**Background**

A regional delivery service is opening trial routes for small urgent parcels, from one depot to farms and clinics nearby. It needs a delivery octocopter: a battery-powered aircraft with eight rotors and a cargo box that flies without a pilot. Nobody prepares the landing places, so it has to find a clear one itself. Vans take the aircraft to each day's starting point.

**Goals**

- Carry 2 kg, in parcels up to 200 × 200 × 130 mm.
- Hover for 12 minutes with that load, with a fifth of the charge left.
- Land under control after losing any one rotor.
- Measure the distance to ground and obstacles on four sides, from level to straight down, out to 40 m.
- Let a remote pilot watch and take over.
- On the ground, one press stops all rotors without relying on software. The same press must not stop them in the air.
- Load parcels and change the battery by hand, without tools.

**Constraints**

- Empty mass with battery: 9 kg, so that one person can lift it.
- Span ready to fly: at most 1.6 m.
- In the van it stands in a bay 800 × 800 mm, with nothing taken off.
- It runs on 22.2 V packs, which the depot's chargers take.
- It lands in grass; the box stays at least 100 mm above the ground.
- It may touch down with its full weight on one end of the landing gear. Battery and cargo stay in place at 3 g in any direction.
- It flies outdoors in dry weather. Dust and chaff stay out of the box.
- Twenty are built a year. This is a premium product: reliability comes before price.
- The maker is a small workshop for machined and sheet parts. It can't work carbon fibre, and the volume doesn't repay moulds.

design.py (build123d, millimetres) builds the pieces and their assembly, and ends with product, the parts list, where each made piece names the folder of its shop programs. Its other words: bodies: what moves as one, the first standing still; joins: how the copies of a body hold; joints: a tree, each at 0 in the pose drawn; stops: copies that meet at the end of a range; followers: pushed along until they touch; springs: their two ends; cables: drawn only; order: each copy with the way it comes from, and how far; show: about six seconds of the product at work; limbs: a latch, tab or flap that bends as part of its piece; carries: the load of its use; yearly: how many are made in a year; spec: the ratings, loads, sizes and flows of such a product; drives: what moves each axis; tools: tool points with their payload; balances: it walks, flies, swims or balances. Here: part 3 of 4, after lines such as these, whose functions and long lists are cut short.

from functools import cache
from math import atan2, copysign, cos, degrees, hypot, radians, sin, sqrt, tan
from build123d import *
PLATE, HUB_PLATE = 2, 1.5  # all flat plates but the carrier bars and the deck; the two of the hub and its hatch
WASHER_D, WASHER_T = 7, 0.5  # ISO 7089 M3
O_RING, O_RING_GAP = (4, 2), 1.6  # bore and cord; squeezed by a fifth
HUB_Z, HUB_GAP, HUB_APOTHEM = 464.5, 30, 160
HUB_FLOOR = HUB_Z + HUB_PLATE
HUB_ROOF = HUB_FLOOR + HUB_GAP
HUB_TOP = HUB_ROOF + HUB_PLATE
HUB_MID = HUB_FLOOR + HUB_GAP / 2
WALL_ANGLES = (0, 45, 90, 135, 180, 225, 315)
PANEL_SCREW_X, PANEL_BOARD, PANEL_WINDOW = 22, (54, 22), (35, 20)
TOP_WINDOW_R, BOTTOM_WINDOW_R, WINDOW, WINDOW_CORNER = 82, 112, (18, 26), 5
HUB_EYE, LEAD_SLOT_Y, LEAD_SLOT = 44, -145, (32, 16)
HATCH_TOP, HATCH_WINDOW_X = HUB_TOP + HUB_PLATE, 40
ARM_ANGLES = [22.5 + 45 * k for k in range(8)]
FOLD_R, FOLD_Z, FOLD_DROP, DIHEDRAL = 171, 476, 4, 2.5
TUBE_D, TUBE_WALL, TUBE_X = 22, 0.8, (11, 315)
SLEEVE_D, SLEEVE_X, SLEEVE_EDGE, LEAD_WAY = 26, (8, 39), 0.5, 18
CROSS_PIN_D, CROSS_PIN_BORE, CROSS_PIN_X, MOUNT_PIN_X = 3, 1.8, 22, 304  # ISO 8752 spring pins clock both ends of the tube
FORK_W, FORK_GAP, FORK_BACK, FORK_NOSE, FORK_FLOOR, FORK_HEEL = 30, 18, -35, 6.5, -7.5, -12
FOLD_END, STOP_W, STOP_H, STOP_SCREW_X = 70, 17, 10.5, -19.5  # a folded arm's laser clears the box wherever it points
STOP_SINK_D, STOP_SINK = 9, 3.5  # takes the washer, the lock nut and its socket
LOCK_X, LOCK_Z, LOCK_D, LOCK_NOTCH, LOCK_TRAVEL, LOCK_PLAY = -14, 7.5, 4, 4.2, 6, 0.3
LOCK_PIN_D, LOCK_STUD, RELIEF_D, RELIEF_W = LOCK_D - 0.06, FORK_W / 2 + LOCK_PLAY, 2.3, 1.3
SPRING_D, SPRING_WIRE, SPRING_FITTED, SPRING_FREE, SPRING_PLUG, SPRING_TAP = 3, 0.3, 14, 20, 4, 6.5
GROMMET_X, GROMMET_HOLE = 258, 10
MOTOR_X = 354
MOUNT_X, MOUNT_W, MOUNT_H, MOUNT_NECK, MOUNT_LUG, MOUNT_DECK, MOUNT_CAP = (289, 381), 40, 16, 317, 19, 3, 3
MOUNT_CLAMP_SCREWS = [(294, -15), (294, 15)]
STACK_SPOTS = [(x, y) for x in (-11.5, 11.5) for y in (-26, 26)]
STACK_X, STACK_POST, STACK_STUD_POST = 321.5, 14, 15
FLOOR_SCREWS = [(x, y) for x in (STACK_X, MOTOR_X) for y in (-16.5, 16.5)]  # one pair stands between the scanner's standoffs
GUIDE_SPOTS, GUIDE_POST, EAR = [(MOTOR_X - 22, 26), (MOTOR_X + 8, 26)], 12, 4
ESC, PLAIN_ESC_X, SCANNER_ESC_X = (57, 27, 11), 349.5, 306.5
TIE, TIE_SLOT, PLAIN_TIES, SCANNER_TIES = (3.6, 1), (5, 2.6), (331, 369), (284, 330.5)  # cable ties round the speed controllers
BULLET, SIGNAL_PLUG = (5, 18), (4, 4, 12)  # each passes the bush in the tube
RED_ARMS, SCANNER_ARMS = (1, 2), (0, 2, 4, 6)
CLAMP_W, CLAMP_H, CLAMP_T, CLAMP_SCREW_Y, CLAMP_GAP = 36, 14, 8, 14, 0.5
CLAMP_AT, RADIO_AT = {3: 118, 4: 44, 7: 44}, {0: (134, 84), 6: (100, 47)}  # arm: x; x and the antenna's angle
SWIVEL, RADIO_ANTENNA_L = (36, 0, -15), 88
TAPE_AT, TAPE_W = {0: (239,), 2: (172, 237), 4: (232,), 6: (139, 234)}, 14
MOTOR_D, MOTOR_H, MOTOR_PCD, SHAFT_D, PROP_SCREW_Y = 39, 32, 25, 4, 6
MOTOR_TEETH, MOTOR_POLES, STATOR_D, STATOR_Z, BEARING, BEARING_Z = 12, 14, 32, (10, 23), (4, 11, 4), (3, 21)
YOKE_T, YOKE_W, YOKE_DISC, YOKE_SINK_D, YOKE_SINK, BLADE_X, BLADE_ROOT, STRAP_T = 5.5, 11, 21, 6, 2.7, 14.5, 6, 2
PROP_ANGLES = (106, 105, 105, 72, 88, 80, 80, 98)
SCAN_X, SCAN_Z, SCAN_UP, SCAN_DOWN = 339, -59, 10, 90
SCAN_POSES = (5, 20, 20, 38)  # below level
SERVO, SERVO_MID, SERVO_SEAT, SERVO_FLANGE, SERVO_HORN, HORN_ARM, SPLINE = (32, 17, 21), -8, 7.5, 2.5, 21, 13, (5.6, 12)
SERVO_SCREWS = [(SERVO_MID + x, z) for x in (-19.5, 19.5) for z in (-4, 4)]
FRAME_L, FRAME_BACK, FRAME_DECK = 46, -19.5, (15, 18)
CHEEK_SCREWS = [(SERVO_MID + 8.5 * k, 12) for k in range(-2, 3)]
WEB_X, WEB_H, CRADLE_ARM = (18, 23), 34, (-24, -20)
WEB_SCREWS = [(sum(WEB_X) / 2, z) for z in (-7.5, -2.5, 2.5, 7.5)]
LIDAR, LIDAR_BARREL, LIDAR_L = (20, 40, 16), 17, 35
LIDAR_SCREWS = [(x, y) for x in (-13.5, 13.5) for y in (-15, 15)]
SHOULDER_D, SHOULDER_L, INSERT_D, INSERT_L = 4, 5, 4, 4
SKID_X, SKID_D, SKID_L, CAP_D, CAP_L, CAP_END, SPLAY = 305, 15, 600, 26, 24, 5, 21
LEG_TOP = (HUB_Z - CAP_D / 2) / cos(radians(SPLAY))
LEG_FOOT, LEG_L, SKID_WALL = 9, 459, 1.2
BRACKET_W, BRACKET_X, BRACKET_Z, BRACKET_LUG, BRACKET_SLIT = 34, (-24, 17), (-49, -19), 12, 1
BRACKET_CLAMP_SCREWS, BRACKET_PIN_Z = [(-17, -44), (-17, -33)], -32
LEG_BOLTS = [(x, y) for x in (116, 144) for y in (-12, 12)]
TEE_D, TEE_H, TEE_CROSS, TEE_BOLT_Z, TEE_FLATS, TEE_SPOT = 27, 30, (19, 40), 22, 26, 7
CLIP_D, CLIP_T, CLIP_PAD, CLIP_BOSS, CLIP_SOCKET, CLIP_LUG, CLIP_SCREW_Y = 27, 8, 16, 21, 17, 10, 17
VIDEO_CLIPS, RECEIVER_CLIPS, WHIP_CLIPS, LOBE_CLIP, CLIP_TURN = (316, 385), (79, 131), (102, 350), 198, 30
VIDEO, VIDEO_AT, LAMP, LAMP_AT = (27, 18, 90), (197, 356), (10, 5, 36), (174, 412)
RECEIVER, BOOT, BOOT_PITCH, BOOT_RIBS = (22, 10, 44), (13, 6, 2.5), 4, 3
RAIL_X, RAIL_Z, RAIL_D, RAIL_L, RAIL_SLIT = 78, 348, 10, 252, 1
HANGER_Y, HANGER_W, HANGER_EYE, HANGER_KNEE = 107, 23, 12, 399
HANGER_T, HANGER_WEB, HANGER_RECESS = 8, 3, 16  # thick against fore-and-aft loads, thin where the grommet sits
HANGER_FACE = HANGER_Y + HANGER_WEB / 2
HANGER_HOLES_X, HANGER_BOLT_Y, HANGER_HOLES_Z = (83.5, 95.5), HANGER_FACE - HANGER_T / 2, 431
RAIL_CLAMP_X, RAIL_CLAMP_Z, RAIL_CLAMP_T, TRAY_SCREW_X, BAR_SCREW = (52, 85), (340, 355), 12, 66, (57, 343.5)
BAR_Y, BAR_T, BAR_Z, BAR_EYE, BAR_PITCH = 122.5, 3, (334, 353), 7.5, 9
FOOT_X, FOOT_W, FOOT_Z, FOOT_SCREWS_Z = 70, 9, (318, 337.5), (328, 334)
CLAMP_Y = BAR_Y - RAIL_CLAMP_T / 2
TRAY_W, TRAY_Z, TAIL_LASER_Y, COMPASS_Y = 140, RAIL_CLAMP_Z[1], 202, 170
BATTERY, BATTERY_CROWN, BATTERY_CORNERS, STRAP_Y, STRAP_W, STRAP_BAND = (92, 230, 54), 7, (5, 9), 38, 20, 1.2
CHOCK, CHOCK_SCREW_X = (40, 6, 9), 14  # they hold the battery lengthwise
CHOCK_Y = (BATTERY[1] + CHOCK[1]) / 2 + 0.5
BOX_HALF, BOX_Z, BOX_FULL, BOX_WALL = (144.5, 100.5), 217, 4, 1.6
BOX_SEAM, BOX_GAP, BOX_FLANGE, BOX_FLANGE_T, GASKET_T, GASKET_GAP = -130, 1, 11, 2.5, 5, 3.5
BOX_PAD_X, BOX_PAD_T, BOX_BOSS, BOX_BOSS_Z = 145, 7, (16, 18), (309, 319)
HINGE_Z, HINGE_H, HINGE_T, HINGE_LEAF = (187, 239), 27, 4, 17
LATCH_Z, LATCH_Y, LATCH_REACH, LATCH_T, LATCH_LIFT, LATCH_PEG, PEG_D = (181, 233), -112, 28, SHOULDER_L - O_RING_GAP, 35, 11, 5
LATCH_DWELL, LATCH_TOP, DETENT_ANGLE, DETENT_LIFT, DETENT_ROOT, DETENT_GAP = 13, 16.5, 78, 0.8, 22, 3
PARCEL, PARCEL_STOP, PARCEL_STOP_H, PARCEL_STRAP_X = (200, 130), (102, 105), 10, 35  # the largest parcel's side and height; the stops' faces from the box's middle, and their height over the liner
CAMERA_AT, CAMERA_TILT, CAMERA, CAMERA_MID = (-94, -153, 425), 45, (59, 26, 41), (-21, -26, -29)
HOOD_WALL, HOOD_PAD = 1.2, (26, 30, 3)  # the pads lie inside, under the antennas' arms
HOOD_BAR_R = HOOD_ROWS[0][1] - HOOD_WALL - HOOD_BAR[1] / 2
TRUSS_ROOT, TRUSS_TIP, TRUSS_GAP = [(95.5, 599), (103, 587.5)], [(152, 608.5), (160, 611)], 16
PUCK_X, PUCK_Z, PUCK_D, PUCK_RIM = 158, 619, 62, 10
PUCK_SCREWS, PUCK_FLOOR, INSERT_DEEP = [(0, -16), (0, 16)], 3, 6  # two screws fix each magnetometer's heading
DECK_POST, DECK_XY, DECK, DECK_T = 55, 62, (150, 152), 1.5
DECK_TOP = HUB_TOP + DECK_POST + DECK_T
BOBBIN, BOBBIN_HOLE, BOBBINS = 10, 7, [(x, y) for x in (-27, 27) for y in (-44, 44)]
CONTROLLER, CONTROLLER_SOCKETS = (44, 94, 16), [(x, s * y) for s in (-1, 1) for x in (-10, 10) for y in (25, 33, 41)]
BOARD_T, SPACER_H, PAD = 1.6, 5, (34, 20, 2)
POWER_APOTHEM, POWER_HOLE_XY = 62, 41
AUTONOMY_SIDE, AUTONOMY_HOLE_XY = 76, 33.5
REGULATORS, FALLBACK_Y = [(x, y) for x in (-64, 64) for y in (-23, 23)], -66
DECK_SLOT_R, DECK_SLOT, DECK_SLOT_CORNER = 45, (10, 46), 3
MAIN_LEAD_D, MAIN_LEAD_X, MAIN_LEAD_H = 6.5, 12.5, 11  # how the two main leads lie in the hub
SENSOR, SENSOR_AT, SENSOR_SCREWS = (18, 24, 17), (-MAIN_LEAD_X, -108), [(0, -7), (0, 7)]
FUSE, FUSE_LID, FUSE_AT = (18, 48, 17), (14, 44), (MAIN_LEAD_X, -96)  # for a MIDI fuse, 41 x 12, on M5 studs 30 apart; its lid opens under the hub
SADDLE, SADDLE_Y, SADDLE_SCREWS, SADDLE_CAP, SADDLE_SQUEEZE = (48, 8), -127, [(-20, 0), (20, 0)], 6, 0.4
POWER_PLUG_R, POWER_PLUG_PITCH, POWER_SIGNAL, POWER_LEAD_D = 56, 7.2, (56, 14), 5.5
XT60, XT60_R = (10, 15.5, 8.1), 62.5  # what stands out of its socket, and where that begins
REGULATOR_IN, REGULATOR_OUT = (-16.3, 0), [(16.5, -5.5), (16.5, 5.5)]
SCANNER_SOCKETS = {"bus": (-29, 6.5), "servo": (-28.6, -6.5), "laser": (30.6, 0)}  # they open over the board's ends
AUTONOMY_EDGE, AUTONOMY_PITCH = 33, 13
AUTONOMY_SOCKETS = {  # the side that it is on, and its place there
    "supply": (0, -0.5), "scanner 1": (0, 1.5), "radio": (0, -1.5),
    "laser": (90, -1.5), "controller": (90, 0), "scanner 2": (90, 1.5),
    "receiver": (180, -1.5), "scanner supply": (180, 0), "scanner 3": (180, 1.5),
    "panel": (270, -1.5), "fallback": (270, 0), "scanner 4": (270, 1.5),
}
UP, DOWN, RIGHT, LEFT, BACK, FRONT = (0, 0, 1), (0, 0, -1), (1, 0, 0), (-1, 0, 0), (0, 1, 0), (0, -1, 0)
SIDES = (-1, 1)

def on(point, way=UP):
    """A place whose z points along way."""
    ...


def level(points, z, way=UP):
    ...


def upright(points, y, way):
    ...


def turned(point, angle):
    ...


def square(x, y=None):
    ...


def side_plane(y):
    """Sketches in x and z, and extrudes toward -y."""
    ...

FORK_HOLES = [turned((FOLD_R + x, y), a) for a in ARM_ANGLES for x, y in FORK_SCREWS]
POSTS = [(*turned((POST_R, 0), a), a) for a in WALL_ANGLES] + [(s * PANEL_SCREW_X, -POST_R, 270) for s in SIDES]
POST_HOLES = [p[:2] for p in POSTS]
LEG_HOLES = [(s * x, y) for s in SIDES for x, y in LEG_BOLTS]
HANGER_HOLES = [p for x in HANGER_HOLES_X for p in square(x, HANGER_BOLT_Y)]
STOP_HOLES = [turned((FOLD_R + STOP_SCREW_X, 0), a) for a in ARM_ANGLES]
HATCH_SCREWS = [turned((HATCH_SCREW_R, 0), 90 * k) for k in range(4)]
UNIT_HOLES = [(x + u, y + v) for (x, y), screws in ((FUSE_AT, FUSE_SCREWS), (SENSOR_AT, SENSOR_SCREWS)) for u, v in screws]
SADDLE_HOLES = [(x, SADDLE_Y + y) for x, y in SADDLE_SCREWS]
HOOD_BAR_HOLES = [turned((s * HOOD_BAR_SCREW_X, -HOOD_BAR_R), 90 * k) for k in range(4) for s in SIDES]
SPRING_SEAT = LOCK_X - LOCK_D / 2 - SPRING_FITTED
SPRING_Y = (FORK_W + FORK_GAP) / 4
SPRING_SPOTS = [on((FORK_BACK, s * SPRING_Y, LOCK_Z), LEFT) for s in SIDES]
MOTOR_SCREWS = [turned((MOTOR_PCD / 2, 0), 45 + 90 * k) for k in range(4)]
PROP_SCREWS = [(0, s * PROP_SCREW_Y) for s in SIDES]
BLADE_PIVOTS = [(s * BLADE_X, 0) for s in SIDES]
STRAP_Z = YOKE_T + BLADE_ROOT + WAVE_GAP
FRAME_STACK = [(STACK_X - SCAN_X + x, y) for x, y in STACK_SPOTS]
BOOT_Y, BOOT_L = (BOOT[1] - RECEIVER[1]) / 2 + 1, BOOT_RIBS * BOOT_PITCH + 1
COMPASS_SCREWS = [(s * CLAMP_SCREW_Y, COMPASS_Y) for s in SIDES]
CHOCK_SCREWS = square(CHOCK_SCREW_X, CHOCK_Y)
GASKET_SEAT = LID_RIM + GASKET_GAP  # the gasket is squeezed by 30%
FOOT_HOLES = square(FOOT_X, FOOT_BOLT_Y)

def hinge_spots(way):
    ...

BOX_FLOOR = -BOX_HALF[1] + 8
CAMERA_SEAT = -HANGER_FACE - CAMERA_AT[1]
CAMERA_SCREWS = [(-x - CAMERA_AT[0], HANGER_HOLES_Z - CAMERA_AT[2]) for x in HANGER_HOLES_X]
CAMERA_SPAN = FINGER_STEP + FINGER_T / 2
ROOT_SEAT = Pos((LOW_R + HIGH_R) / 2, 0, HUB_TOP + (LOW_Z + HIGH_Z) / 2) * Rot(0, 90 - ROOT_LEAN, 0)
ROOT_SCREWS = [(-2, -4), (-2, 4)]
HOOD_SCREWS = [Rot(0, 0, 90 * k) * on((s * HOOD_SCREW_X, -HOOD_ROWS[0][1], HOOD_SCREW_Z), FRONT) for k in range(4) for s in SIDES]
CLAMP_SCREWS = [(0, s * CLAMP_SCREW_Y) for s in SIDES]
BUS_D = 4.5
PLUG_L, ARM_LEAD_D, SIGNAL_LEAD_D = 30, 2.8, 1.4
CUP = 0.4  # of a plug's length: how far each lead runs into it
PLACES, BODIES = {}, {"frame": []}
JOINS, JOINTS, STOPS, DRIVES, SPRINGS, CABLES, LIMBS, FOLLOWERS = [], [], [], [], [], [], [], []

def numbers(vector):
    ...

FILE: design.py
class Bench:
    """A frame to place copies in, the body that they move with, and the steps that fit them."""

    def __init__(self, frame=Location(), body="frame", steps=None):
        self.frame, self.body, self.steps = frame, body, [] if steps is None else steps

    def at(self, place=Location(), body=None):
        return Bench(self.frame * place, body or self.body, self.steps)

    def aside(self, place=Location(), body=None):
        return Bench(self.frame * place, body or self.body)

    def point(self, *xyz):
        return numbers((self.frame * Pos(*xyz)).position)

    def way(self, xyz):
        return numbers((self.frame * Pos(*xyz)).position - self.frame.position)

    def path(self, *points):
        return [(self.body, self.point(*p)) for p in points]

    def place(self, piece, *spots):
        names = []
        for spot in spots or [Location()]:
            PLACES.setdefault(piece, []).append(self.frame * spot)
            names.append(f"{piece}-{len(PLACES[piece])}")
        BODIES.setdefault(self.body, []).extend(names)
        return names

    def step(self, names, way=UP, travel=50):
        self.steps.append({"put": names, "from": self.way(way), "travel": travel})
        return names

    def put(self, piece, *spots, way=UP, travel=50):
        return self.step(self.place(piece, *spots), way, travel)

    def drive(self, piece, *spots, travel=25):
        """Each copy goes in along its own axis."""
        ways = {}
        for spot in spots:
            ways.setdefault(tuple(numbers(Plane(spot).z_dir)), []).append(spot)
        return [name for way, some in ways.items() for name in self.put(piece, *some, way=way, travel=travel)]

    def take(self, group, name, way=UP, travel=80):
        self.steps.append({"group": name, "steps": group.steps})
        self.step([f"@{name}"], way, travel)

    def joint(self, name, kind, moves, at, axis, **words):
        JOINTS.append({"name": name, "type": kind, "on": self.body, "moves": moves, "at": self.point(*at), "axis": self.way(axis), **words})


def join(how, firsts, seconds):
    JOINS.extend([a, b, how] for a in firsts for b in seconds)


def stop(joint, at, first, second):
    STOPS.append({"joint": joint, "at": at, "between": [first, second]})


def fork_frame(k):
    return Rot(0, 0, ARM_ANGLES[k]) * Pos(FOLD_R, 0, FOLD_Z)


def arm_frame(k):
    return fork_frame(k) * Rot(0, -DIHEDRAL, 0) * Pos(0, 0, FOLD_DROP)


def board_on_pad(bench, base, piece, place, pad_place=None):
    pad = bench.put("Board pad", pad_place or place, travel=10)
    board = bench.put(piece, place * Pos(0, 0, PAD[2]), travel=10)
    join("glue", pad, base + board)


def board_on_spacers(bench, piece, spots, z, plate):
    bench.put("Board spacer", *level(spots, z))
    bench.put(piece, Pos(0, 0, z + SPACER_H))
    bench.drive("Screw M3x16", *level(spots, z + SPACER_H + BOARD_T))
    bench.drive("Lock nut M3", *level(spots, z - plate, DOWN))


def fit_rangefinder(bench, place):
    laser = bench.at(place)
    parts = laser.place("Rangefinder") + laser.place("Lens", *[Pos(0, s * (LIDAR[1] - LIDAR_BARREL) / 2, LIDAR_L - 3) for s in SIDES])
    laser.step(parts, UP, 20)
    return laser


def fit_fork(hub, k):
    fork, name = hub.aside(fork_frame(k)), f"lock {k + 1}"
    body = fork.put("Fork")[0]
    lock = fork.at(Pos(LOCK_X, 0, LOCK_Z), name)
    pin = lock.put("Lock pin", on((0, 0, 0), BACK), way=BACK)[0]
    lock.drive("Lock knob", *[on((0, s * LOCK_STUD, 0), (0, s, 0)) for s in SIDES], travel=10)
    springs = fork.put("Lock spring", *[on((SPRING_SEAT, s * SPRING_Y, LOCK_Z), RIGHT) for s in SIDES], way=LEFT)
    fork.drive("Set screw", *SPRING_SPOTS)
    fork.joint(name, "slide", name, (LOCK_X, 0, LOCK_Z), LEFT, range=[0, LOCK_TRAVEL])
    for end in (0, LOCK_TRAVEL):
        stop(name, end, pin, body)
    for s, spring in zip(SIDES, springs):
        SPRINGS.append({"copy": spring, "from": ["frame", fork.point(SPRING_SEAT, s * SPRING_Y, LOCK_Z)], "to": [name, fork.point(SPRING_SEAT + SPRING_FITTED, s * SPRING_Y, LOCK_Z)]})
    hub.take(fork, f"fork {k + 1}")


def fit_scanner(drive, k):
    scanner, name = drive.aside(Pos(SCAN_X, 0, SCAN_Z)), f"laser {SCANNER_ARMS.index(k) + 1}"
    pose = SCAN_POSES[SCANNER_ARMS.index(k)]
    head = scanner.at(Rot(0, pose + DIHEDRAL, 0), name)
    frame = scanner.put("Servo frame")
    join("press", scanner.drive("Insert M3", on((0, FRAME_BACK, 0), FRONT)), frame)
    scanner.put("Servo cheek", side_plane(SERVO_SEAT).location, way=BACK)
    scanner.drive("Tapping screw 2x6", *upright(CHEEK_SCREWS, SERVO_SEAT, BACK))
    servo = scanner.step(scanner.place("Servo case") + head.place("Servo output"), BACK)
    scanner.drive("Tapping screw 2x9", *upright(SERVO_SCREWS, SERVO_SEAT + SERVO_FLANGE, BACK))
    head.put("Servo horn", way=BACK)
    drive.take(scanner, f"scanner {k + 1}", DOWN)
    scanner, head = drive.at(Pos(SCAN_X, 0, SCAN_Z)), Bench(head.frame, name, drive.steps)
    scanner.drive("Screw M3x8", *level(FRAME_STACK, FRAME_DECK[0], DOWN))
    cradle = head.aside()
    cradle.put("Cradle")
    laser = fit_rangefinder(cradle, Plane((WEB_X[1], 0, 0), x_dir=DOWN, z_dir=RIGHT).location)
    laser.drive("Tapping screw 2x6", *level(LIDAR_SCREWS, 2))
    head.take(cradle, f"cradle {k + 1}", RIGHT, 50)
    scanner.drive("Shoulder screw", on((0, FRAME_BACK - SHOULDER_L, 0), FRONT))
    head.put("Cradle cheek", side_plane(SERVO_HORN + PLATE).location, way=BACK)
    head.drive("Tapping screw 2x6", *upright(WEB_SCREWS, SERVO_HORN + PLATE, BACK))
    head.drive("Screw M3x8", on((0, SERVO_HORN + PLATE, 0), BACK))
    head.drive("Screw M3x6", on((HORN_ARM, SERVO_HORN + PLATE, 0), BACK))
    scanner.joint(name, "hinge", name, (0, 0, 0), BACK, range=[-SCAN_UP - pose, SCAN_DOWN - pose])
    DRIVES.append({"joint": name, "by": servo, "rated": 0.2, "peak": 0.54, "speed": 400})


FLOOR_Z = -MOUNT_H / 2 - PLATE
SHELF_Z = FLOOR_Z - STACK_POST  # the top of the plate between mount and scanner
SCANNER_BOARD_X, SCANNER_PAD_X = 314, 310


def rotor_frame(k):
    return Pos(MOTOR_X, 0, MOUNT_H / 2) * Rot(0, 0, PROP_ANGLES[k])


def fit_speed_controller(bench, plate, x, seat, ties):
    """Taped under its plate, and held to it by two cable ties."""
    unit = bench.put("Speed controller", Pos(x, 0, seat - ESC[2]), way=DOWN)
    loops = bench.place("Cable tie", *[Pos(place, 0, seat - ESC[2]) for place in ties])
    bench.steps.append({"put": loops, "in_place": "threaded"})
    join("glue", plate, unit)
    join("tie", loops, unit + plate)


def fit_shelf(drive, k):
    """Between mount and scanner: the scanner's board on top, the speed controller underneath."""
    stack = drive.at(Pos(STACK_X, 0, SHELF_Z))
    stack.put("Standoff 14", *level(STACK_SPOTS, 0), way=DOWN)
    stack.drive("Screw M3x6", *level(STACK_SPOTS, STACK_POST + PLATE))
    shelf = drive.aside(Pos(0, 0, SHELF_Z))
    plate = shelf.put("Controller plate", Pos(STACK_X, 0, -PLATE))
    fit_speed_controller(shelf, plate, SCANNER_ESC_X, -PLATE, SCANNER_TIES)
    board_on_pad(shelf, plate, "Scanner board", Pos(SCANNER_BOARD_X, 0, 0), Pos(SCANNER_PAD_X, 0, 0))
    stack.take(shelf, f"shelf {k + 1}", DOWN)
    stack.put("Stud standoff", *level(STACK_SPOTS, -PLATE - STACK_STUD_POST), way=DOWN)


def fit_drive(arm, k):
    """Mount, motor and speed controller, and on every second arm a scanner."""
    drive, scans, name = arm.aside(), k in SCANNER_ARMS, f"rotor {k + 1}"
    mount = drive.put("Red motor mount" if k in RED_ARMS else "Motor mount")
    motor = drive.at(Pos(MOTOR_X, 0, MOUNT_H / 2))
    base, stator, winding = (motor.place(piece) for piece in ("Motor base", "Motor stator", "Motor winding"))
    bell = drive.at(rotor_frame(k), name).place("Motor bell")
    motor.step(base + stator + winding + motor.place("Motor bearing", *[Pos(0, 0, z) for z in BEARING_Z]) + bell)
    motor.drive("Screw M3x8", *level(MOTOR_SCREWS, -MOUNT_DECK, DOWN))
    motor.joint(name, "hinge", name, (0, 0, 0), UP)
    DRIVES.append({"joint": name, "by": stator + bell, "rated": 0.35, "peak": 0.6, "speed": 45000})  # 15 A and 26 A
    if scans:
        drive.put("Scanner floor", Pos(0, 0, FLOOR_Z), way=DOWN)
        drive.drive("Screw M3x8", *level(FLOOR_SCREWS, FLOOR_Z, DOWN))
        fit_shelf(drive, k)
        fit_scanner(drive, k)
    else:
        floor = drive.aside()
        fit_speed_controller(floor, floor.put("Mount floor", Pos(0, 0, FLOOR_Z)), PLAIN_ESC_X, FLOOR_Z, PLAIN_TIES)
        drive.take(floor, f"floor {k + 1}", DOWN)
        drive.drive("Screw M3x8", *level(FLOOR_SCREWS, FLOOR_Z, DOWN))
        drive.put("Standoff 12", *level(GUIDE_SPOTS, FLOOR_Z - GUIDE_POST), way=DOWN)
        drive.drive("Screw M3x6", *level(GUIDE_SPOTS, FLOOR_Z + PLATE))
        drive.put("Lead keeper", Pos(0, 0, FLOOR_Z - GUIDE_POST - PLATE), way=DOWN)
        drive.drive("Screw M3x6", *level(GUIDE_SPOTS, FLOOR_Z - GUIDE_POST - PLATE, DOWN))
    arm.take(drive, f"drive {k + 1}", RIGHT, 60)
    join("press", mount, arm.put("Cross pin", Pos(MOUNT_PIN_X, 0, -SLEEVE_D / 2)))
    arm.drive("Cap screw M3x16", *level(MOUNT_CLAMP_SCREWS, MOUNT_H / 2))
    return mount


def fit_clamp(arm, tube_copy, x, antenna=None):
    """With a radio under it, if its antenna's angle is given."""
    clamp = arm.at(Pos(x, 0, 0))
    halves = clamp.put("Clamp half") + clamp.put("Clamp half", Rot(180, 0, 0), way=DOWN)
    under = clamp.at(Pos(0, 0, -CLAMP_H))
    if antenna:
        parts = under.place("Telemetry radio")
        name = f"antenna {len(PLACES['Telemetry radio'])}"
        parts += under.at(Pos(*SWIVEL) * Rot(0, 90 + antenna, 0), name).place("Radio antenna")
        under.joint(name, "hinge", name, SWIVEL, BACK, range=[-antenna, 90 - antenna], holds_by=parts)
        for end in (-antenna, 90 - antenna):
            stop(name, end, *parts)
        under.step(parts, DOWN)
    clamp.drive("Cap screw M3x35", *level(CLAMP_SCREWS, CLAMP_H), travel=45)
    if not antenna:
        under.drive("Lock nut M3", *level(CLAMP_SCREWS, 0, DOWN))
    join("clamp", halves, tube_copy)


def tip_plugs(k):
    """Where an arm's two supply leads and its signal lead part from the speed controller's; z runs toward the controller."""
    x, z, lean = (GROMMET_X + 1.5, -16.5, 145) if k in SCANNER_ARMS else (GROMMET_X + 22, -24, 90)
    return [Pos(x, lane * (BULLET[0] + 0.8), z) * Rot(0, lean, 0) for lane in (-1, 0, 1)]

def fit_arm(hub, k):
    """It folds with its blades laid back, and its weight keeps it on the stop."""
    arm, name = hub.aside(arm_frame(k), f"arm {k + 1}"), f"fold {k + 1}"
    knuckle = arm.put("Knuckle")
    tube_copy = arm.put("Arm tube", Plane((TUBE_X[0], 0, 0), x_dir=DOWN, z_dir=RIGHT).location, way=RIGHT)
    join("glue", knuckle, tube_copy)
    join("press", knuckle, arm.put("Cross pin", on((CROSS_PIN_X, -SLEEVE_D / 2, 0), BACK), way=BACK))
    join("press", tube_copy, arm.drive("Tube grommet", on((GROMMET_X, 0, -TUBE_D / 2), DOWN)))
    join("clamp", fit_drive(arm, k), tube_copy)
    *bullets, signal = tip_plugs(k)
    arm.put("Bullet plug", *bullets, way=DOWN)  # each plug is a mated pair that hangs in its lead, drawn as one piece
    arm.put("Signal plug", signal, way=DOWN)
    if k in CLAMP_AT:
        fit_clamp(arm, tube_copy, CLAMP_AT[k])
    if k in RADIO_AT:
        fit_clamp(arm, tube_copy, *RADIO_AT[k])
    if k in TAPE_AT:
        tapes = arm.place("Cable tape", *[Pos(x, 0, 0) for x in TAPE_AT[k]])
        arm.steps.append({"put": tapes, "in_place": "wound"})
        join("glue", tapes, tube_copy)
    fork = hub.at(fork_frame(k))
    fork.take(arm, f"arm {k + 1}", RIGHT)
    side = 1 if k in (0, 1, 4, 5) else -1
    fork.drive("Pivot screw", on((0, side * FORK_W / 2, 0), (0, side, 0)), travel=40)
    fork.drive("Lock nut M4", on((0, -side * FORK_W / 2, 0), (0, -side, 0)), travel=10)
    first = {f"lock {k + 1}": LOCK_TRAVEL, f"rotor {k + 1}": 90 - PROP_ANGLES[k], f"blade {2 * k + 1}": 90, f"blade {2 * k + 2}": -90}
    if k in RADIO_AT:
        first[f"antenna {list(RADIO_AT).index(k) + 1}"] = -RADIO_AT[k][1]
    fork.joint(name, "hinge", arm.body, (0, 0, 0), BACK, range=[0, FOLD_END], after=first, holds_by=[f"Lock pin-{k + 1}", knuckle[0]])
    stop(name, 0, knuckle[0], f"Fork-{k + 1}")
    stop(name, FOLD_END, knuckle[0], f"Fold stop-{k + 1}")


BLADE_RANGE = (-120, 144)


def fit_propeller(hub, k):
    rotor = hub.at(arm_frame(k) * rotor_frame(k) * Pos(0, 0, MOTOR_H), f"rotor {k + 1}")
    rotor.put("Propeller yoke")
    rotor.drive("Screw M3x8", *level(PROP_SCREWS, YOKE_T - YOKE_SINK))
    for j in (0, 1):
        name, root = f"blade {2 * k + j + 1}", Rot(0, 0, 180 * j) * Pos(BLADE_X, 0, YOKE_T)
        blade = rotor.at(root, name).put("Right blade" if k % 2 else "Left blade")
        washer = rotor.put("Wave washer", root * Pos(0, 0, BLADE_ROOT))
        rotor.joint(name, "hinge", name, tuple(root.position), UP, range=[-v for v in BLADE_RANGE[::-1]] if k % 2 else list(BLADE_RANGE), holds_by=washer + blade)
    rotor.put("Propeller strap", Pos(0, 0, STRAP_Z))
    rotor.drive("Blade screw", *level(BLADE_PIVOTS, STRAP_Z + STRAP_T))


def fit_top_plate(hub):
    top = hub.aside(Pos(0, 0, HUB_TOP))
    top.put("Top plate", Pos(0, 0, -HUB_PLATE))
    top.put("Window grommet", *[Rot(0, 0, a) * Pos(TOP_WINDOW_R, 0, -HUB_PLATE) for a in ARM_ANGLES], travel=10)
    top.put("Hood bar", *[Rot(0, 0, 90 * k) * Pos(0, -HOOD_BAR_R, 0) for k in range(4)])
    top.drive("Screw M3x8", *level(HOOD_BAR_HOLES, -HUB_PLATE, DOWN))
    top.put("Standoff 55", *level(square(DECK_XY), 0))
    top.drive("Screw M3x8", *level(square(DECK_XY), -HUB_PLATE, DOWN))
    hub.take(top, "top plate")
    hub.drive("Screw M3x8", *level(FORK_HOLES + POST_HOLES, HUB_TOP))


def fit_avionics(hub):
    hatch = hub.aside(Pos(0, 0, HATCH_TOP))
    hatch.put("Hatch", Pos(0, 0, -HUB_PLATE))
    hatch.put("Window grommet", *[Pos(s * HATCH_WINDOW_X, 0, -HUB_PLATE) for s in SIDES], travel=10)
    hatch.put("Bobbin", *level(BOBBINS, 0))
    tray = hatch.put("Damped tray", Pos(0, 0, BOBBIN))
    join("glue", tray, hatch.put("Flight controller", Pos(0, 0, BOBBIN + PLATE)))
    hub.take(hatch, "hatch")
    hub.drive("Screw M3x10", *level(HATCH_SCREWS, HATCH_TOP))
    deck = hub.aside(Pos(0, 0, DECK_TOP))
    plate = deck.put("Deck", Pos(0, 0, -DECK_T))
    deck.put("Deck grommet", *[Rot(0, 0, 90 * k) * Pos(DECK_SLOT_R, 0, -DECK_T) for k in range(4)], travel=10)
    board_on_spacers(deck, "Autonomy board", square(AUTONOMY_HOLE_XY), 0, DECK_T)
    board_on_pad(deck, plate, "Fallback board", Pos(0, FALLBACK_Y, 0))
    for x, y in REGULATORS:
        board_on_pad(deck, plate, "Regulator board", Pos(x, y, 0) * Rot(0, 0, copysign(90, y)))
    hub.take(deck, "deck")
    hub.drive("Screw M3x8", *level(square(DECK_XY), DECK_TOP))


def leg_frame(s):
    return Pos(s * SKID_X, 0, CAP_D / 2) * Rot(0, -s * SPLAY, 0)


def fit_leg(hub, s):
    leg, out, side = hub.aside(leg_frame(s)), (s, 0, 0), "right" if s > 0 else "left"
    tube_copy = leg.put("Leg tube", Pos(0, 0, LEG_FOOT))

    def socket(x, z, across, way):
        return Plane((s * x, 0, z), x_dir=across, z_dir=way).location

    antennas = [
        ("Whip antenna", WHIP_CLIPS[1], socket(-CLIP_BOSS, 0, UP, (-s, 0, 0))),
        ("Whip antenna", VIDEO_CLIPS[0], socket(-s * CLIP_SOCKET, -CLIP_T / 2, out, DOWN)),
        ("Whip antenna", WHIP_CLIPS[0], socket(CLIP_BOSS, 0, UP, out)),
        ("Angled antenna", RECEIVER_CLIPS[1], socket(CLIP_BOSS, 0, DOWN, out)),
        ("Lobed antenna", LOBE_CLIP, socket(CLIP_SOCKET, CLIP_T / 2, out, UP)),
        ("Lobed antenna", LOBE_CLIP, socket(CLIP_SOCKET, -CLIP_T / 2, out, DOWN)),
        *[("Whip antenna", VIDEO_CLIPS[0], socket(-CLIP_SOCKET, CLIP_T / 2, out, UP))] * (s > 0),
    ]
    for z in sorted([*VIDEO_CLIPS, *RECEIVER_CLIPS, *WHIP_CLIPS, LOBE_CLIP]):
        clip = leg.at(Pos(0, 0, z) * Rot(0, 0, s * CLIP_TURN if z == WHIP_CLIPS[1] else 0))
        ring = clip.put("Leg clip", travel=LEG_L)
        clip.drive("Tapping screw 3x9", on((CLIP_LUG / 2 - 2, CLIP_SCREW_Y, 0), RIGHT))
        join("clamp", ring, tube_copy)
        for piece, spot in [(piece, spot) for piece, height, spot in antennas if height == z]:
            join("glue", clip.drive(piece, spot), ring)
    face, middle = -CLIP_PAD - PLATE, sum(RECEIVER_CLIPS) / 2
    plate = leg.put("Receiver plate", Pos(0, 0, middle) * side_plane(-CLIP_PAD).location, way=FRONT)
    leg.drive("Tapping screw 2x6", *upright([(0, z) for z in RECEIVER_CLIPS], face, FRONT))
    join("glue", plate, leg.put("Receiver", Pos(0, face - RECEIVER[1] / 2, middle - RECEIVER[2] / 2), way=FRONT))
    video = Bench(Pos(s * VIDEO_AT[0], 0, VIDEO_AT[1]), "frame", leg.steps)
    plate = video.put("Video plate", Plane((0, -CLIP_PAD if s > 0 else face, 0), x_dir=out, z_dir=(0, -s, 0)).location, way=FRONT)
    leg.drive("Tapping screw 2x6", *upright([(0, z) for z in VIDEO_CLIPS], face, FRONT))
    join("glue", plate, video.put("Video transmitter", Pos(0, face - VIDEO[1] / 2, -VIDEO[2] / 2), way=FRONT))
    join("glue", plate, video.put("Position lamp", Pos(s * (LAMP_AT[0] - VIDEO_AT[0]), face - LAMP[1] / 2, LAMP_AT[1] - VIDEO_AT[1] - LAMP[2] / 2) * Rot(0, 0, 0 if s > 0 else 180), way=FRONT))
    skid = leg.aside()
    tee = skid.put("Skid tee")
    rail = skid.put("Skid tube", on((0, -SKID_L / 2, 0), BACK), way=BACK, travel=SKID_L)
    join("press", rail, [skid.put("Skid cap", on((0, e * (SKID_L / 2 + CAP_END), 0), (0, -e, 0)), way=(0, e, 0))[0] for e in SIDES])
    join("glue", tee, rail + tube_copy)
    leg.take(skid, f"{side} skid", DOWN)
    leg.drive("Cap screw M3x35", on((0, -TEE_FLATS / 2, TEE_BOLT_Z), FRONT), travel=45)
    leg.drive("Lock nut M3", on((0, TEE_FLATS / 2, TEE_BOLT_Z), BACK))
    top = leg.at(Pos(0, 0, LEG_TOP) * Rot(0, 0, 0 if s > 0 else 180))
    bracket = top.put("Leg bracket")
    join("press", bracket, top.put("Cross pin", on((0, -SLEEVE_D / 2, BRACKET_PIN_Z), BACK), way=BACK))
    top.drive("Cap screw M3x12", *upright(BRACKET_CLAMP_SCREWS, -BRACKET_LUG / 2, FRONT))
    join("clamp", bracket, tube_copy)
    hub.take(leg, f"{side} leg", DOWN)
    hub.drive("Cap screw M4x40", *level([(s * x, y) for x, y in LEG_BOLTS], HUB_TOP), travel=50)


def fit_carrier(hub):
    """Is built on the bench, where a driver reaches all its screws, and bolted under the hub from above."""
    carrier = hub.aside()
    for piece, x in (("Right hanger", RAIL_X), ("Left hanger", -RAIL_X)):
        carrier.put(piece, *[Rot(0, 0, turn) * Pos(x, -HANGER_Y, RAIL_Z) for turn in (0, 180)])
    fit_cameras(carrier)
    carrier.put("Rail grommet", *[on((x, y, RAIL_Z), BACK) for x, y in square(RAIL_X, HANGER_Y)], way=FRONT, travel=10)
    rails = carrier.put("Rail", *[on((s * RAIL_X, -RAIL_L / 2, RAIL_Z), BACK) for s in SIDES], way=FRONT, travel=RAIL_L)
    for x, y in square(RAIL_X, CLAMP_Y):
        join("clamp", carrier.put("Rail clamp", Pos(x, y, RAIL_Z) * Rot(0, 0, 0 if x > 0 else 180), way=(0, copysign(1, y), 0)), [rails[x > 0]])
    tray = carrier.aside(Pos(0, 0, TRAY_Z))
    tray.put("Battery tray")
    tray.put("Battery chock", *[Pos(0, s * CHOCK_Y, PLATE) for s in SIDES])
    tray.drive("Tapping screw 2x6", *level(CHOCK_SCREWS, 0, DOWN))
    tray.put("Compass", Pos(0, COMPASS_Y, PLATE) * Rot(180, 0, 90))  # far from the motors' leads
    tray.drive("Screw M3x8", *level(COMPASS_SCREWS, 0, DOWN))
    laser = fit_rangefinder(tray, Plane((0, TAIL_LASER_Y, 0), x_dir=BACK, z_dir=DOWN).location)
    laser.drive("Cap screw M2x6", *level(LIDAR_SCREWS, 2))
    laser.drive("Nut M2", *level(LIDAR_SCREWS, -PLATE, DOWN))
    carrier.take(tray, "tray", UP, 150)
    carrier.drive("Screw M3x16", *level(square(TRAY_SCREW_X, CLAMP_Y), TRAY_Z + PLATE))
    for turn in (0, 180):
        end = carrier.at(Rot(0, 0, turn))
        end.put("Carrier bar", Pos(0, 0, RAIL_Z) * side_plane(-BAR_Y).location, way=FRONT)
        end.drive("Screw M3x10", *upright([(s * BAR_SCREW[0], BAR_SCREW[1]) for s in SIDES], -BAR_Y - BAR_T, FRONT))
    hub.take(carrier, "carrier", DOWN)
    hub.drive("Cap screw M4x40", *level(HANGER_HOLES, HUB_TOP), travel=50)


LID_OPEN, DETENT_BEND = 180, 2.6


def fit_box(hub):
    box = hub.aside(Pos(0, 0, BOX_Z))
    body = box.put("Box body")
    join("press", body, box.drive("Long insert M3", *level(FOOT_HOLES, FOOT_Z[0] - BOX_Z)))
    box.put("Box foot", *[Rot(0, 0, turn) * Pos(s * FOOT_X, -BAR_Y, FOOT_Z[0] - BOX_Z) for turn in (0, 180) for s in SIDES])
    box.drive("Screw M3x25", *level(FOOT_HOLES, FOOT_Z[1] - BOX_Z), travel=30)
    liner = box.place("Box liner", Pos(0, 0, BOX_FLOOR))
    box.steps.append({"put": liner, "path": [[0, 0, 60], [0, -300, 0]]})
    join("glue", body, liner + box.put("Box gasket", side_plane(GASKET_SEAT).location, way=FRONT))
    straps = box.place("Parcel strap", *[Pos(s * PARCEL_STRAP_X, 0, 0) for s in SIDES])
    box.steps.append({"put": straps, "in_place": "threaded"})
    join("tie", straps, body)
    join("press", body, box.drive("Insert M3", *[on((BOX_PAD_X, LATCH_Y, z - BOX_Z), RIGHT) for z in LATCH_Z]))
    lid = box.at(body="lid")
    shell = lid.put("Box lid", way=FRONT)
    studs = [(LATCH_Y - LATCH_REACH, z - BOX_Z) for z in LATCH_Z]
    join("press", shell, lid.drive("Insert M3", *[on((BOX_PAD_X, y, z), RIGHT) for y, z in studs]))
    for z in HINGE_Z:
        pin = Pos(-BOX_PAD_X - HINGE_T, BOX_SEAM, z - BOX_Z)
        leaves = box.step(box.place("Hinge body leaf", pin) + lid.place("Hinge lid leaf", pin), LEFT)
    for bench, way in ((box, 1), (lid, -1)):
        bench.drive("Tapping screw 2x6", *[spot * Pos(0, 0, HINGE_T - 2) for spot in hinge_spots(way)])
    for j, z in enumerate(LATCH_Z):
        name, pivot = f"latch {j + 1}", Plane((BOX_PAD_X, LATCH_Y, z - BOX_Z), x_dir=FRONT, z_dir=LEFT).location
        hook = box.at(body=name).place("Latch hook", pivot * Pos(0, 0, -LATCH_T))
        box.step(hook, RIGHT, 20)
        brake = box.drive("O-ring", on((BOX_PAD_X + LATCH_T + O_RING_GAP / 2, LATCH_Y, z - BOX_Z), RIGHT))
        box.drive("Shoulder screw", on((BOX_PAD_X + SHOULDER_L, LATCH_Y, z - BOX_Z), RIGHT))
        box.joint(name, "hinge", name, (BOX_PAD_X, LATCH_Y, z - BOX_Z), LEFT, range=[0, LATCH_LIFT], holds_by=brake + hook)
        tongue = [[0, LATCH_PEG + 1, -1], [DETENT_ROOT, LATCH_TOP + 1, LATCH_T + 1]]
        LIMBS.append({"name": f"detent {j + 1}", "of": hook[0], "box": tongue, "at": box.at(pivot).point(DETENT_ROOT, LATCH_TOP - 1.5, -LATCH_T / 2), "axis": RIGHT, "range": [0, DETENT_BEND]})
        FOLLOWERS.append({"joint": f"detent {j + 1}", "between": hook + body, "toward": -1})
        lid.drive("Shoulder screw", on((BOX_PAD_X + SHOULDER_L, *studs[j]), RIGHT))
        for end in (0, LATCH_LIFT):
            stop(name, end, hook[0], body[0])
    box.joint("lid", "hinge", "lid", (-BOX_PAD_X - HINGE_T, BOX_SEAM, 0), DOWN, range=[0, LID_OPEN], after={"latch 1": LATCH_LIFT, "latch 2": LATCH_LIFT}, holds_by="hand")
    stop("lid", LID_OPEN, *leaves)
    hub.take(box, "box", DOWN, 60)
    for turn in (0, 180):
        hub.at(Rot(0, 0, turn)).drive("Screw M3x8", *upright([(s * FOOT_X, z) for s in SIDES for z in FOOT_SCREWS_Z], -BAR_Y - BAR_T, FRONT))


CAMERA_RANGE = [-141, 20]


def fit_cameras(carrier):
    mount = carrier.at(Pos(*CAMERA_AT))
    bracket = mount.put("Camera bracket", way=FRONT)
    mount.drive("Tapping screw 3x13", *upright(CAMERA_SCREWS, CAMERA_SEAT + HANGER_T, BACK))
    camera = mount.aside(Rot(CAMERA_TILT, 0, 0), "camera")
    frame = camera.put("Camera frame")
    join("snap", frame, camera.put("Camera", Pos(*CAMERA_MID), way=FRONT))
    mount.take(camera, "camera", FRONT)
    mount.drive("Nut M5", on((CAMERA_SPAN, 0, 0), RIGHT), travel=10)
    mount.drive("Thumb screw", on((-CAMERA_SPAN, 0, 0), LEFT))
    mount.joint("camera tilt", "hinge", "camera", (0, 0, 0), RIGHT, range=CAMERA_RANGE, holds_by=bracket + frame)
    carrier.put("Pilot camera", Pos(RAIL_X, HANGER_T - HANGER_FACE, RAIL_Z), way=BACK, travel=20)
    carrier.drive("Screw M3x16", *upright([(x, HANGER_HOLES_Z) for x in HANGER_HOLES_X], -HANGER_FACE, FRONT))


def fit_hood(hub):
    hood = hub.aside()
    hood.put("Hood", Pos(0, 0, HUB_TOP))
    for turn, piece in ((0, "Right antenna cradle"), (180, "Left antenna cradle")):
        side = hood.at(Rot(0, 0, turn))
        root = side.at(ROOT_SEAT)
        root.put("Truss root")
        root.drive("Tapping screw 2x9", *level(ROOT_SCREWS, -HOOD_PAD[2], DOWN))
        cradle = side.put(piece, Pos(PUCK_X, 0, PUCK_Z))
        for s in SIDES:
            face = s * (TRUSS_GAP / 2 + PLATE)
            side.put("Truss", Pos(PUCK_X, 0, PUCK_Z) * side_plane(max(face, s * TRUSS_GAP / 2)).location, way=(0, s, 0))
            side.drive("Tapping screw 2x6", *upright(TRUSS_ROOT + TRUSS_TIP, face, (0, s, 0)))
        join("snap", side.put("Satellite antenna", Pos(PUCK_X, 0, PUCK_Z)), cradle)
        side.at(Pos(PUCK_X, 0, PUCK_Z)).drive("Screw M3x8", *level(PUCK_SCREWS, -PUCK_FLOOR, DOWN))
    hub.take(hood, "hood", UP, 120)
    hub.drive("Screw M3x8", *[Pos(0, 0, HUB_TOP) * spot for spot in HOOD_SCREWS])


NOSE = -BATTERY[1] / 2
PLUGS = {"Black plug": Pos(29, NOSE - 11, 369) * Rot(0, 35, 0), "Red plug": Pos(43, NOSE - 22, 367) * Rot(0, 35, 0)}
BALANCE_PLUG = Pos(-51, NOSE - 9, 371) * Rot(0, -80, 0)
POWER_TOP = HUB_FLOOR + SPACER_H + BOARD_T


def fit_all():
    hub = Bench()
    hub.put("Bottom plate", Pos(0, 0, HUB_Z))
    hub.put("Lead grommet", Pos(0, LEAD_SLOT_Y, HUB_Z), travel=10)
    hub.put("Window grommet", *[Rot(0, 0, a) * Pos(BOTTOM_WINDOW_R, 0, HUB_Z) for a in ARM_ANGLES], travel=10)
    hub.put("Current sensor", Pos(*SENSOR_AT, HUB_FLOOR))
    hub.put("Main fuse", Pos(*FUSE_AT, HUB_FLOOR))
    hub.drive("Screw M3x6", *level(UNIT_HOLES, HUB_Z, DOWN))
    hub.put("Lead saddle", Pos(0, SADDLE_Y, HUB_FLOOR))
    hub.put("Lead cap", Pos(0, SADDLE_Y, HUB_FLOOR + MAIN_LEAD_H))
    hub.drive("Screw M3x25", *level(SADDLE_HOLES, HUB_Z, DOWN), travel=30)
    hub.drive("Lock nut M3", *level(SADDLE_HOLES, HUB_FLOOR + MAIN_LEAD_H + SADDLE_CAP))
    for k in range(len(ARM_ANGLES)):
        fit_fork(hub, k)
    hub.put("Wall post", *[Pos(x, y, HUB_MID) * Rot(0, 0, a) for x, y, a in POSTS])
    hub.put("Standoff 30", *level(HATCH_SCREWS, HUB_FLOOR))
    hub.drive("Screw M3x8", *level(FORK_HOLES + POST_HOLES + HATCH_SCREWS, HUB_Z, DOWN))
    hub.put("Fold stop", *map(fork_frame, range(len(ARM_ANGLES))), way=DOWN)
    hub.drive("Screw M3x16", *level(STOP_HOLES, FOLD_Z + FORK_FLOOR), travel=40)
    hub.drive("Washer M3", *level(STOP_HOLES, HUB_Z - STOP_H + STOP_SINK, DOWN))
    hub.drive("Lock nut M3", *level(STOP_HOLES, HUB_Z - STOP_H + STOP_SINK - WASHER_T, DOWN))
    board_on_spacers(hub, "Power board", square(POWER_HOLE_XY), HUB_FLOOR, HUB_PLATE)
    for angle in WALL_ANGLES:
        wall = hub.at(Rot(0, 0, angle) * Plane.YZ.offset(HUB_APOTHEM - PLATE).location * Pos(0, HUB_MID, 0))
        wall.put("Hub wall")
        wall.drive("Screw M3x8", Pos(0, 0, PLATE))
    for k in range(len(ARM_ANGLES)):
        fit_arm(hub, k)
        hub.at(Rot(0, 0, ARM_ANGLES[k])).put("Arm plug", Pos(XT60_R, 0, POWER_TOP), way=RIGHT, travel=10)
    panel = hub.at(side_plane(PLATE - HUB_APOTHEM).location * Pos(0, HUB_MID, 0))
    panel.put("Front panel")
    panel.put("Panel board", Pos(0, 0, PLATE))
    panel.drive("Screw M3x10", *level([(s * PANEL_SCREW_X, 0) for s in SIDES], PLATE + BOARD_T))
    hub.put("Leg spacer", *level(LEG_HOLES + HANGER_HOLES, HUB_FLOOR))
    fit_top_plate(hub)
    fit_carrier(hub)
    for s in SIDES:
        fit_leg(hub, s)
    fit_avionics(hub)
    fit_box(hub)
    battery = hub.place("Battery", Pos(0, 0, TRAY_Z + PLATE))
    hub.steps.append({"put": battery, "path": [[0, 0, CHOCK[2] + 2], [0, -300, 0]]})
    straps = hub.place("Battery strap", *[Pos(0, s * STRAP_Y, TRAY_Z + PLATE) for s in SIDES])
    hub.steps.append({"put": straps, "in_place": "threaded"})
    join("tie", straps, battery)  # drawn tight through their buckles and closed by hook and loop
    for piece, spot in PLUGS.items():
        hub.put(piece, spot, way=FRONT)
    hub.put("Balance plug", BALANCE_PLUG, way=FRONT)
    fit_hood(hub)
    for k in range(len(ARM_ANGLES)):
        fit_propeller(hub, k)
    return hub.steps


ORDER = fit_all()

# ---------------------------------------------------------------- wiring
# 22.2 V   battery, 22 Ah, 330 A at most -> 250 A bullet plugs (the isolator) -> lead saddle -> 200 A fuse in the red lead, current sensor in the black -> power board;
#          12 mm2 thin-wall silicone wire to ISO 6722; 85 A in hover with the load (15.7 N a rotor), 210 A at full thrust (28 N a rotor), which the fuse bears for minutes
#          power board F11-F18 (40 A, so that a short takes out one rotor only) -> J1-J8 (XT60) -> through knuckle and tube -> bullet plugs
#          -> speed controllers 1-8 (40 A) -> three leads to each motor; 2 mm2 of the same wire, 26 A peak, twisted, in a braided sleeve through the fold
#          power board F1-F4 (2 A) -> regulators A to D, each 5 V 3 A with a clamp diode
#          power board F5 (3 A) and Q8 -> autonomy board -> the four scanner boards, 0.45 A each at most; each makes its own 5 V 3 A for its servo
#          (0.3 A running, 1.5 A on reversal, potentiometer inside) and its laser
#          The thin leads at battery voltage have JST ZE plugs, which fit none of the JST GH sockets of 5 V and signals
#          Four-way GH plugs carry only 5 V and ground; the serial ports have five ways and the lasers six
# 5 V A    flight controller's first input, and the fallback board's first; 1 A
# 5 V B    flight controller's second input, the fallback board's second, and the autonomy board with its receiver, radio, fifth laser and front panel; 1.4 A
#          The fallback board runs from either, through a fuse and a diode each, and feeds the pilot's receiver through a 0.25 A current limiter
# 5 V C    left video transmitter with its camera and position lamp; 1.6 A
# 5 V D    right video transmitter with its camera and position lamp; 1.4 A
# Signals  flight controller -> harness -> power board J11-J18 -> speed controllers, which sense the rotors by their back voltage
#          satellite antennas with their magnetometers, compass, first radio, current sensor and the power board's voltage divider -> flight controller
#          pilot's receiver and autonomy board -> fallback board -> flight controller
#          start and land keys of the front panel -> autonomy board -> flight controller
#          scanner boards -> RS-485 pair -> autonomy board, which terminates and biases it, with a TVS array at each of its four sockets
# Radio    video on 5.8 GHz, from the lobed antennas only; every whip is a 2.4 GHz antenna of its leg's receiver, and the two in line are one dipole
# Stop     The stop line lies wholly on the power board. When it is low, diodes hold all eight throttles low and Q8 cuts the scanners' supply
#          The pilot's radio stop works in the air too. It needs the fallback board's call, and no veto from the autonomy board, which has its own receiver
#          The fallback board watches both loops, the interlock and the line, and reports them to the autonomy board, which refuses to start on a fault
# Supply, return and signal cores that share a sheath are drawn as one cable, and the small plugs on the boards' sockets are left out
HUB = Bench()
BLACK_WIRE, RED_WIRE, ORANGE_WIRE, WHITE_WIRE = "black rubber", "#d2381c rubber", "#e8761c rubber", "#d8d8d8 rubber"
SHEATH, UNDER_HUB_LANE = "#303236 rubber", 12
PAD_BOARD_TOP = PAD[2] + BOARD_T
AUTONOMY_TOP = DECK_TOP + SPACER_H + BOARD_T
CONTROLLER_TOP = HATCH_TOP + BOBBIN + PLATE + CONTROLLER[2]


def cable(d, finish, *stretches):
    points = [p for stretch in stretches for p in stretch]
    legs = [(Vector(b[1]) - Vector(a[1])).normalized() for a, b in zip(points, points[1:])]
    ways = [before + after for before, after in zip([Vector(), *legs], [*legs, Vector()])]
    CABLES.append({"d": d, "finish": finish, "through": [[body, at, numbers(way.normalized())] for (body, at), way in zip(points, ways)]})


def polar(r, angle, z, aside=0):
    return (*turned((r, aside), angle), z)


def arm_bench(k):
    return Bench(arm_frame(k), f"arm {k + 1}")


def from_controller(socket):
    """Up out of a socket of the flight controller, and outward."""
    x, y = CONTROLLER_SOCKETS[socket]
    return HUB.path((x, y, CONTROLLER_TOP - 5), (x, y, CONTROLLER_TOP + 4), (2.3 * x, y + copysign(6, y), CONTROLLER_TOP + 13 - abs(y) / 8))


def autonomy_socket(name):
    side, place = AUTONOMY_SOCKETS[name]
    return turned((AUTONOMY_EDGE, place * AUTONOMY_PITCH), side)


def from_autonomy(name):
    """Up out of a socket of the autonomy board, over its edge and down through the deck."""
    side, place = AUTONOMY_SOCKETS[name]
    along = place * AUTONOMY_PITCH
    return HUB.path(polar(AUTONOMY_EDGE, side, AUTONOMY_TOP, along), polar(AUTONOMY_EDGE + 1, side, AUTONOMY_TOP + 9, along), polar(40, side, AUTONOMY_TOP + 14, 0.95 * along), polar(DECK_SLOT_R, side, AUTONOMY_TOP + 6, 0.9 * along), polar(DECK_SLOT_R, side, DECK_TOP - DECK_T, 0.9 * along), polar(DECK_SLOT_R + 7, side, DECK_TOP - 14, along))


def down_to_hub(k, lane):
    angle = ARM_ANGLES[k]
    return HUB.path(polar(TOP_WINDOW_R - 8, angle, HUB_TOP + 22, lane), polar(TOP_WINDOW_R, angle, HUB_ROOF + 1, lane))


def through_hub(k, lane):
    """Down through the windows of both hub plates beside an arm's leads."""
    angle = ARM_ANGLES[k]
    return down_to_hub(k, lane) + HUB.path(polar(97, angle, HUB_MID, lane), polar(BOTTOM_WINDOW_R, angle, HUB_Z + 1, lane), polar(BOTTOM_WINDOW_R + 12, angle, HUB_Z - 9, lane))


def regulator(k, socket, lift=0):
    x, y = REGULATORS[k]
    u, v = turned(socket, copysign(90, y))
    return x + u, y + v, DECK_TOP + PAD_BOARD_TOP + lift


def from_regulator(k, outlet):
    """Out of a regulator, and down through the deck's slot."""
    x, y, z = regulator(k, REGULATOR_OUT[outlet])
    slot = (copysign(DECK_SLOT_R, x), copysign(3 + 3 * outlet, y))
    return HUB.path((x, y, z), (x, y, z + 9), ((x + slot[0]) / 2, 0.7 * y, z + 17), (*slot, z + 8), (*slot, DECK_TOP - DECK_T), (1.1 * slot[0], 2 * slot[1], DECK_TOP - 15))


def into_plug(plug, length):
    return plug.path((0, 0, 0), (0, 0, CUP * length))


def out_of_plug(plug, length, straight):
    return plug.path((0, 0, (1 - CUP) * length), (0, 0, length), (0, 0, length + straight))


def wire_drive(k):
    arm, fork, angle, scans = arm_bench(k), Bench(fork_frame(k)), ARM_ANGLES[k], k in SCANNER_ARMS
    middle, seat = (SCANNER_ESC_X, SHELF_Z - PLATE) if scans else (PLAIN_ESC_X, FLOOR_Z)
    near, far, z = middle - ESC[0] / 2, middle + ESC[0] / 2, seat - ESC[2] / 2
    plug_end, plug_z = XT60_R + XT60[0], POWER_TOP + XT60[2] / 2
    supply = [HUB.path(polar(plug_end, angle, plug_z, s * POWER_PLUG_PITCH / 2), polar(plug_end + 7, angle, plug_z + 1.5, s * POWER_PLUG_PITCH / 2)) for s in SIDES]
    signal = HUB.path(polar(POWER_SIGNAL[0], angle, POWER_TOP + 2, POWER_SIGNAL[1]), polar(70, angle, POWER_TOP + 4, 11.5), polar(82, angle, POWER_TOP + 9, 7))
    leads = [(ARM_LEAD_D, BLACK_WIRE, -2.3, supply[0], BULLET[1]), (ARM_LEAD_D, RED_WIRE, 0.5, supply[1], BULLET[1]), (SIGNAL_LEAD_D, WHITE_WIRE, 2.7, signal, SIGNAL_PLUG[2])]
    for (d, finish, y, start, length), spot in zip(leads, tip_plugs(k)):
        plug, lane = arm.at(spot), spot.position.Y
        arch = HUB.path(polar(100, angle, HUB_ROOF - 7, y), polar(126, angle, POWER_TOP + 6, y))  # slack for folding
        inside = arm.path((10, y, 5.5), (CROSS_PIN_X, y, 5), (60, y, 2), (GROMMET_X - 25, y, 3), (GROMMET_X - 6, y, 0), (GROMMET_X, y, -11.5))
        drop = [] if scans else arm.path((GROMMET_X + 7, (y + lane) / 2, -20.5))
        cable(d, finish, start, arch, fork.path((LOCK_X - 12, y, 1.5), (LOCK_X, y, 3.2)), inside, drop, into_plug(plug, length))
        cable(d, finish, out_of_plug(plug, length, 2), arm.path((near - 3, lane, z - 1), (near, lane, z - 1)))
    for j in (-1, 0, 1):  # the motor's black leads meet the controller's orange ones in bullet plugs
        x, y, low = 300.5 + 2.7 * j, 18.5, 3 * j - 17
        joint = (STACK_X + 18 if scans else far - 10, y, low)
        cable(2.6, BLACK_WIRE, arm.path((MOTOR_X - 17, 2.7 * j, MOUNT_H / 2 + 4), (MOTOR_X - 30, 2 + 2.7 * j, 15), (x + 7, 10 + 2 * j, 17), (x, 21.5, 7), (x - 2, 22, -5), (x + 3, y + 1, low), (x + 22, y, low), joint))
        turn = [(joint[0] + 11, y - 1, low - 2), (joint[0] + 16, 8 + 4 * j, -27), (far + 9, 6 * j, z)] if scans else [(far + 6, y, low), (far + 16, 9 + 3 * j, low), (far + 9, -3 + 6 * j, z)]
        cable(ARM_LEAD_D, ORANGE_WIRE, arm.path(joint, *turn, (far, turn[-1][1], z)))

def wire_scanner(k):
    number, arm = SCANNER_ARMS.index(k) + 1, arm_bench(k)
    under, top = -TUBE_D / 2 - BUS_D / 2, SHELF_Z + PAD_BOARD_TOP + 2.5
    socket = {name: [(SCANNER_BOARD_X + x + copysign(out, x), y, top) for out in (8, 0)] for name, (x, y) in SCANNER_SOCKETS.items()}
    along = [(x + e * TAPE_W * 0.6, 0, under) for x in TAPE_AT[k] for e in SIDES]
    if k in RADIO_AT:
        along += [(55, 3, under - 2), (RADIO_AT[k][0], CLAMP_W / 2 + 3, under + 3)] + [(185, 0, under - 1)]
    elif k in CLAMP_AT:
        along += [(CLAMP_AT[k], 3, -18), (95, 0, under - 4), (160, 0, under - 7)]
    else:
        along += [(70, 0, under - 3)]
    cable(BUS_D, BLACK_WIRE, from_autonomy(f"scanner {number}"), through_hub(k, 8), HUB.path(polar(150, ARM_ANGLES[k], HUB_Z - 10, UNDER_HUB_LANE)), arm.path((15, UNDER_HUB_LANE, -20), *sorted(along), (GROMMET_X - 1, 10.5, -16.5), *socket["bus"]))
    case_end = SCAN_X + SERVO_MID - SERVO[0] / 2
    cable(4, BLACK_WIRE, arm.path((case_end, -10, SCAN_Z - 2), (280, -10, SCAN_Z - 3), (254, -10, SCAN_Z + 3), (244, -10, -40), (250, -11.5, -26), (264, -11, top - 1), *socket["servo"]))
    head = Bench(arm_frame(k) * Pos(SCAN_X, 0, SCAN_Z) * Rot(0, SCAN_POSES[number - 1] + DIHEDRAL, 0), f"laser {number}")
    to_axis = head.path((WEB_X[1] + 7, -LIDAR[1] / 2, 0), (WEB_X[1] + 4, -30, 0), (14, -34, 0), (2, -34, 4))  # so that its length holds over the swing
    cable(4, SHEATH, to_axis, arm.path((SCAN_X, -35, SCAN_Z + 20), (SCAN_X + 11, -26, -26), (SCAN_X + 22, -14, top - 1), (SCAN_X + 20, -3, top), *socket["laser"]))


def wire_leg(s):
    leg, k = Bench(leg_frame(s)), 7 if s > 0 else 3
    face = -CLIP_PAD - PLATE
    top = (s * VIDEO_AT[0], face - VIDEO[1] / 2, VIDEO_AT[1] + VIDEO[2] / 2)
    low = (top[0], top[1], VIDEO_AT[1] - VIDEO[2] / 2)
    start = from_regulator(1 if s > 0 else 0, 0)
    feed = HUB.path((-45, 55, 545), (0, 66, 545), (50, 52, 545), (68, 5, 535)) if s > 0 else []
    round_leg = [(s * 140, 32, 446), (s * 178, 10, 445)] if s < 0 else [(s * 150, -36, 446)]
    cable(3, BLACK_WIRE, start, feed, through_hub(k, 10.5), HUB.path(*round_leg, (top[0] - s * 4, top[1], top[2] + 24), (top[0] - s * 4, top[1], top[2])))
    cable(1.5, BLACK_WIRE, HUB.path((top[0] - s * 9, top[1] + 4, top[2]), (top[0] - s * 10, top[1] + 5, top[2] + 8), (s * (LAMP_AT[0] + LAMP[0] / 2), face - LAMP[1] / 2, top[2] + 12)))
    receiver = (0, face - RECEIVER[1] / 2, sum(RECEIVER_CLIPS) / 2 + RECEIVER[2] / 2)
    source = from_fallback("receiver", 0, -8) if s > 0 else from_autonomy("receiver")
    beside = leg.path((-s * 4, -24 * s, 452), (-s * 13, -14 * s, 420), (-s * 12, -10 * s, 400), (-s * 14, -11 * s, 370), (-s * 19, -19 * s, 350), (-s * 14, -11 * s, 330), (-s * 14, -10 * s, 290))
    across = leg.path((-s * 16, 0, 265), (-s * 11, -12, 225)) if s < 0 else leg.path((-s * 11, -12, 225))
    cable(2.5, BLACK_WIRE, source, through_hub(k, 6.5), beside, across, leg.path((-s * 9, -15, LOBE_CLIP), (-s * 3, -21, 160), (0, receiver[1] + BOOT_Y, receiver[2] + BOOT_L)))
    cable(4, BLACK_WIRE, HUB.path(low, (low[0], low[1], low[2] - 14)), leg.path((s * 4, -17, 262), (-s * 14, -13, 240), (-s * 29, -9, 218), (-s * 28, -10, 190), (-s * 8, -19, 180), (s * 12, -14, 184), (s * CLIP_SOCKET, -3, LOBE_CLIP - CLIP_T + 1)))
    cable(1.8, BLACK_WIRE, HUB.path((low[0] + s * 6, *low[1:]), (low[0] + s * 9, low[1] + 2, low[2] - 12)), leg.path((s * 9, -13, 270), (s * 11, -12, 216), (s * CLIP_SOCKET, -3, LOBE_CLIP + CLIP_T - 1)))
    whip = leg.at(Pos(0, 0, WHIP_CLIPS[1]) * Rot(0, 0, s * CLIP_TURN))
    up_leg = leg.path((s * 9, receiver[1], receiver[2]), (s * 9, -23, 160), (s * 7, -24, 180), (s * 5, -23, LOBE_CLIP), (-s * 2, -21, 262), (-s * 18, -17, 305))
    cable(1.2, BLACK_WIRE, up_leg, whip.path((-s * 34, -10, -24), (-s * 38, -3, -12), (-s * (CLIP_BOSS + 5), 0, -2)))
    for z, x in ((RECEIVER_CLIPS[1], 5), (WHIP_CLIPS[0], 8)):
        cable(1.2, BLACK_WIRE, leg.path((s * RECEIVER[0] / 2, receiver[1], 100 + x), (s * 24, -18, z + 8), (s * 27, -8, z + 4), (s * CLIP_BOSS, -2, z)))
    feet = [(-CLIP_SOCKET, -2, VIDEO_CLIPS[0] + e * CLIP_T) for e in SIDES]
    cable(1.2, BLACK_WIRE, leg.path((s * 7.5, receiver[1], receiver[2]), (s * 7, -17, 160), (s * 9, -14, 215), (s * 3, -13.5, 262), (-9, -12, 288), feet[0]))
    if s > 0:  # the coax's braid goes on to the dipole's upper half
        cable(1.2, BLACK_WIRE, leg.path(feet[0], (-CLIP_SOCKET, -8, VIDEO_CLIPS[0] - 4), (-CLIP_SOCKET, -8, VIDEO_CLIPS[0] + 4), feet[1]))
    return top
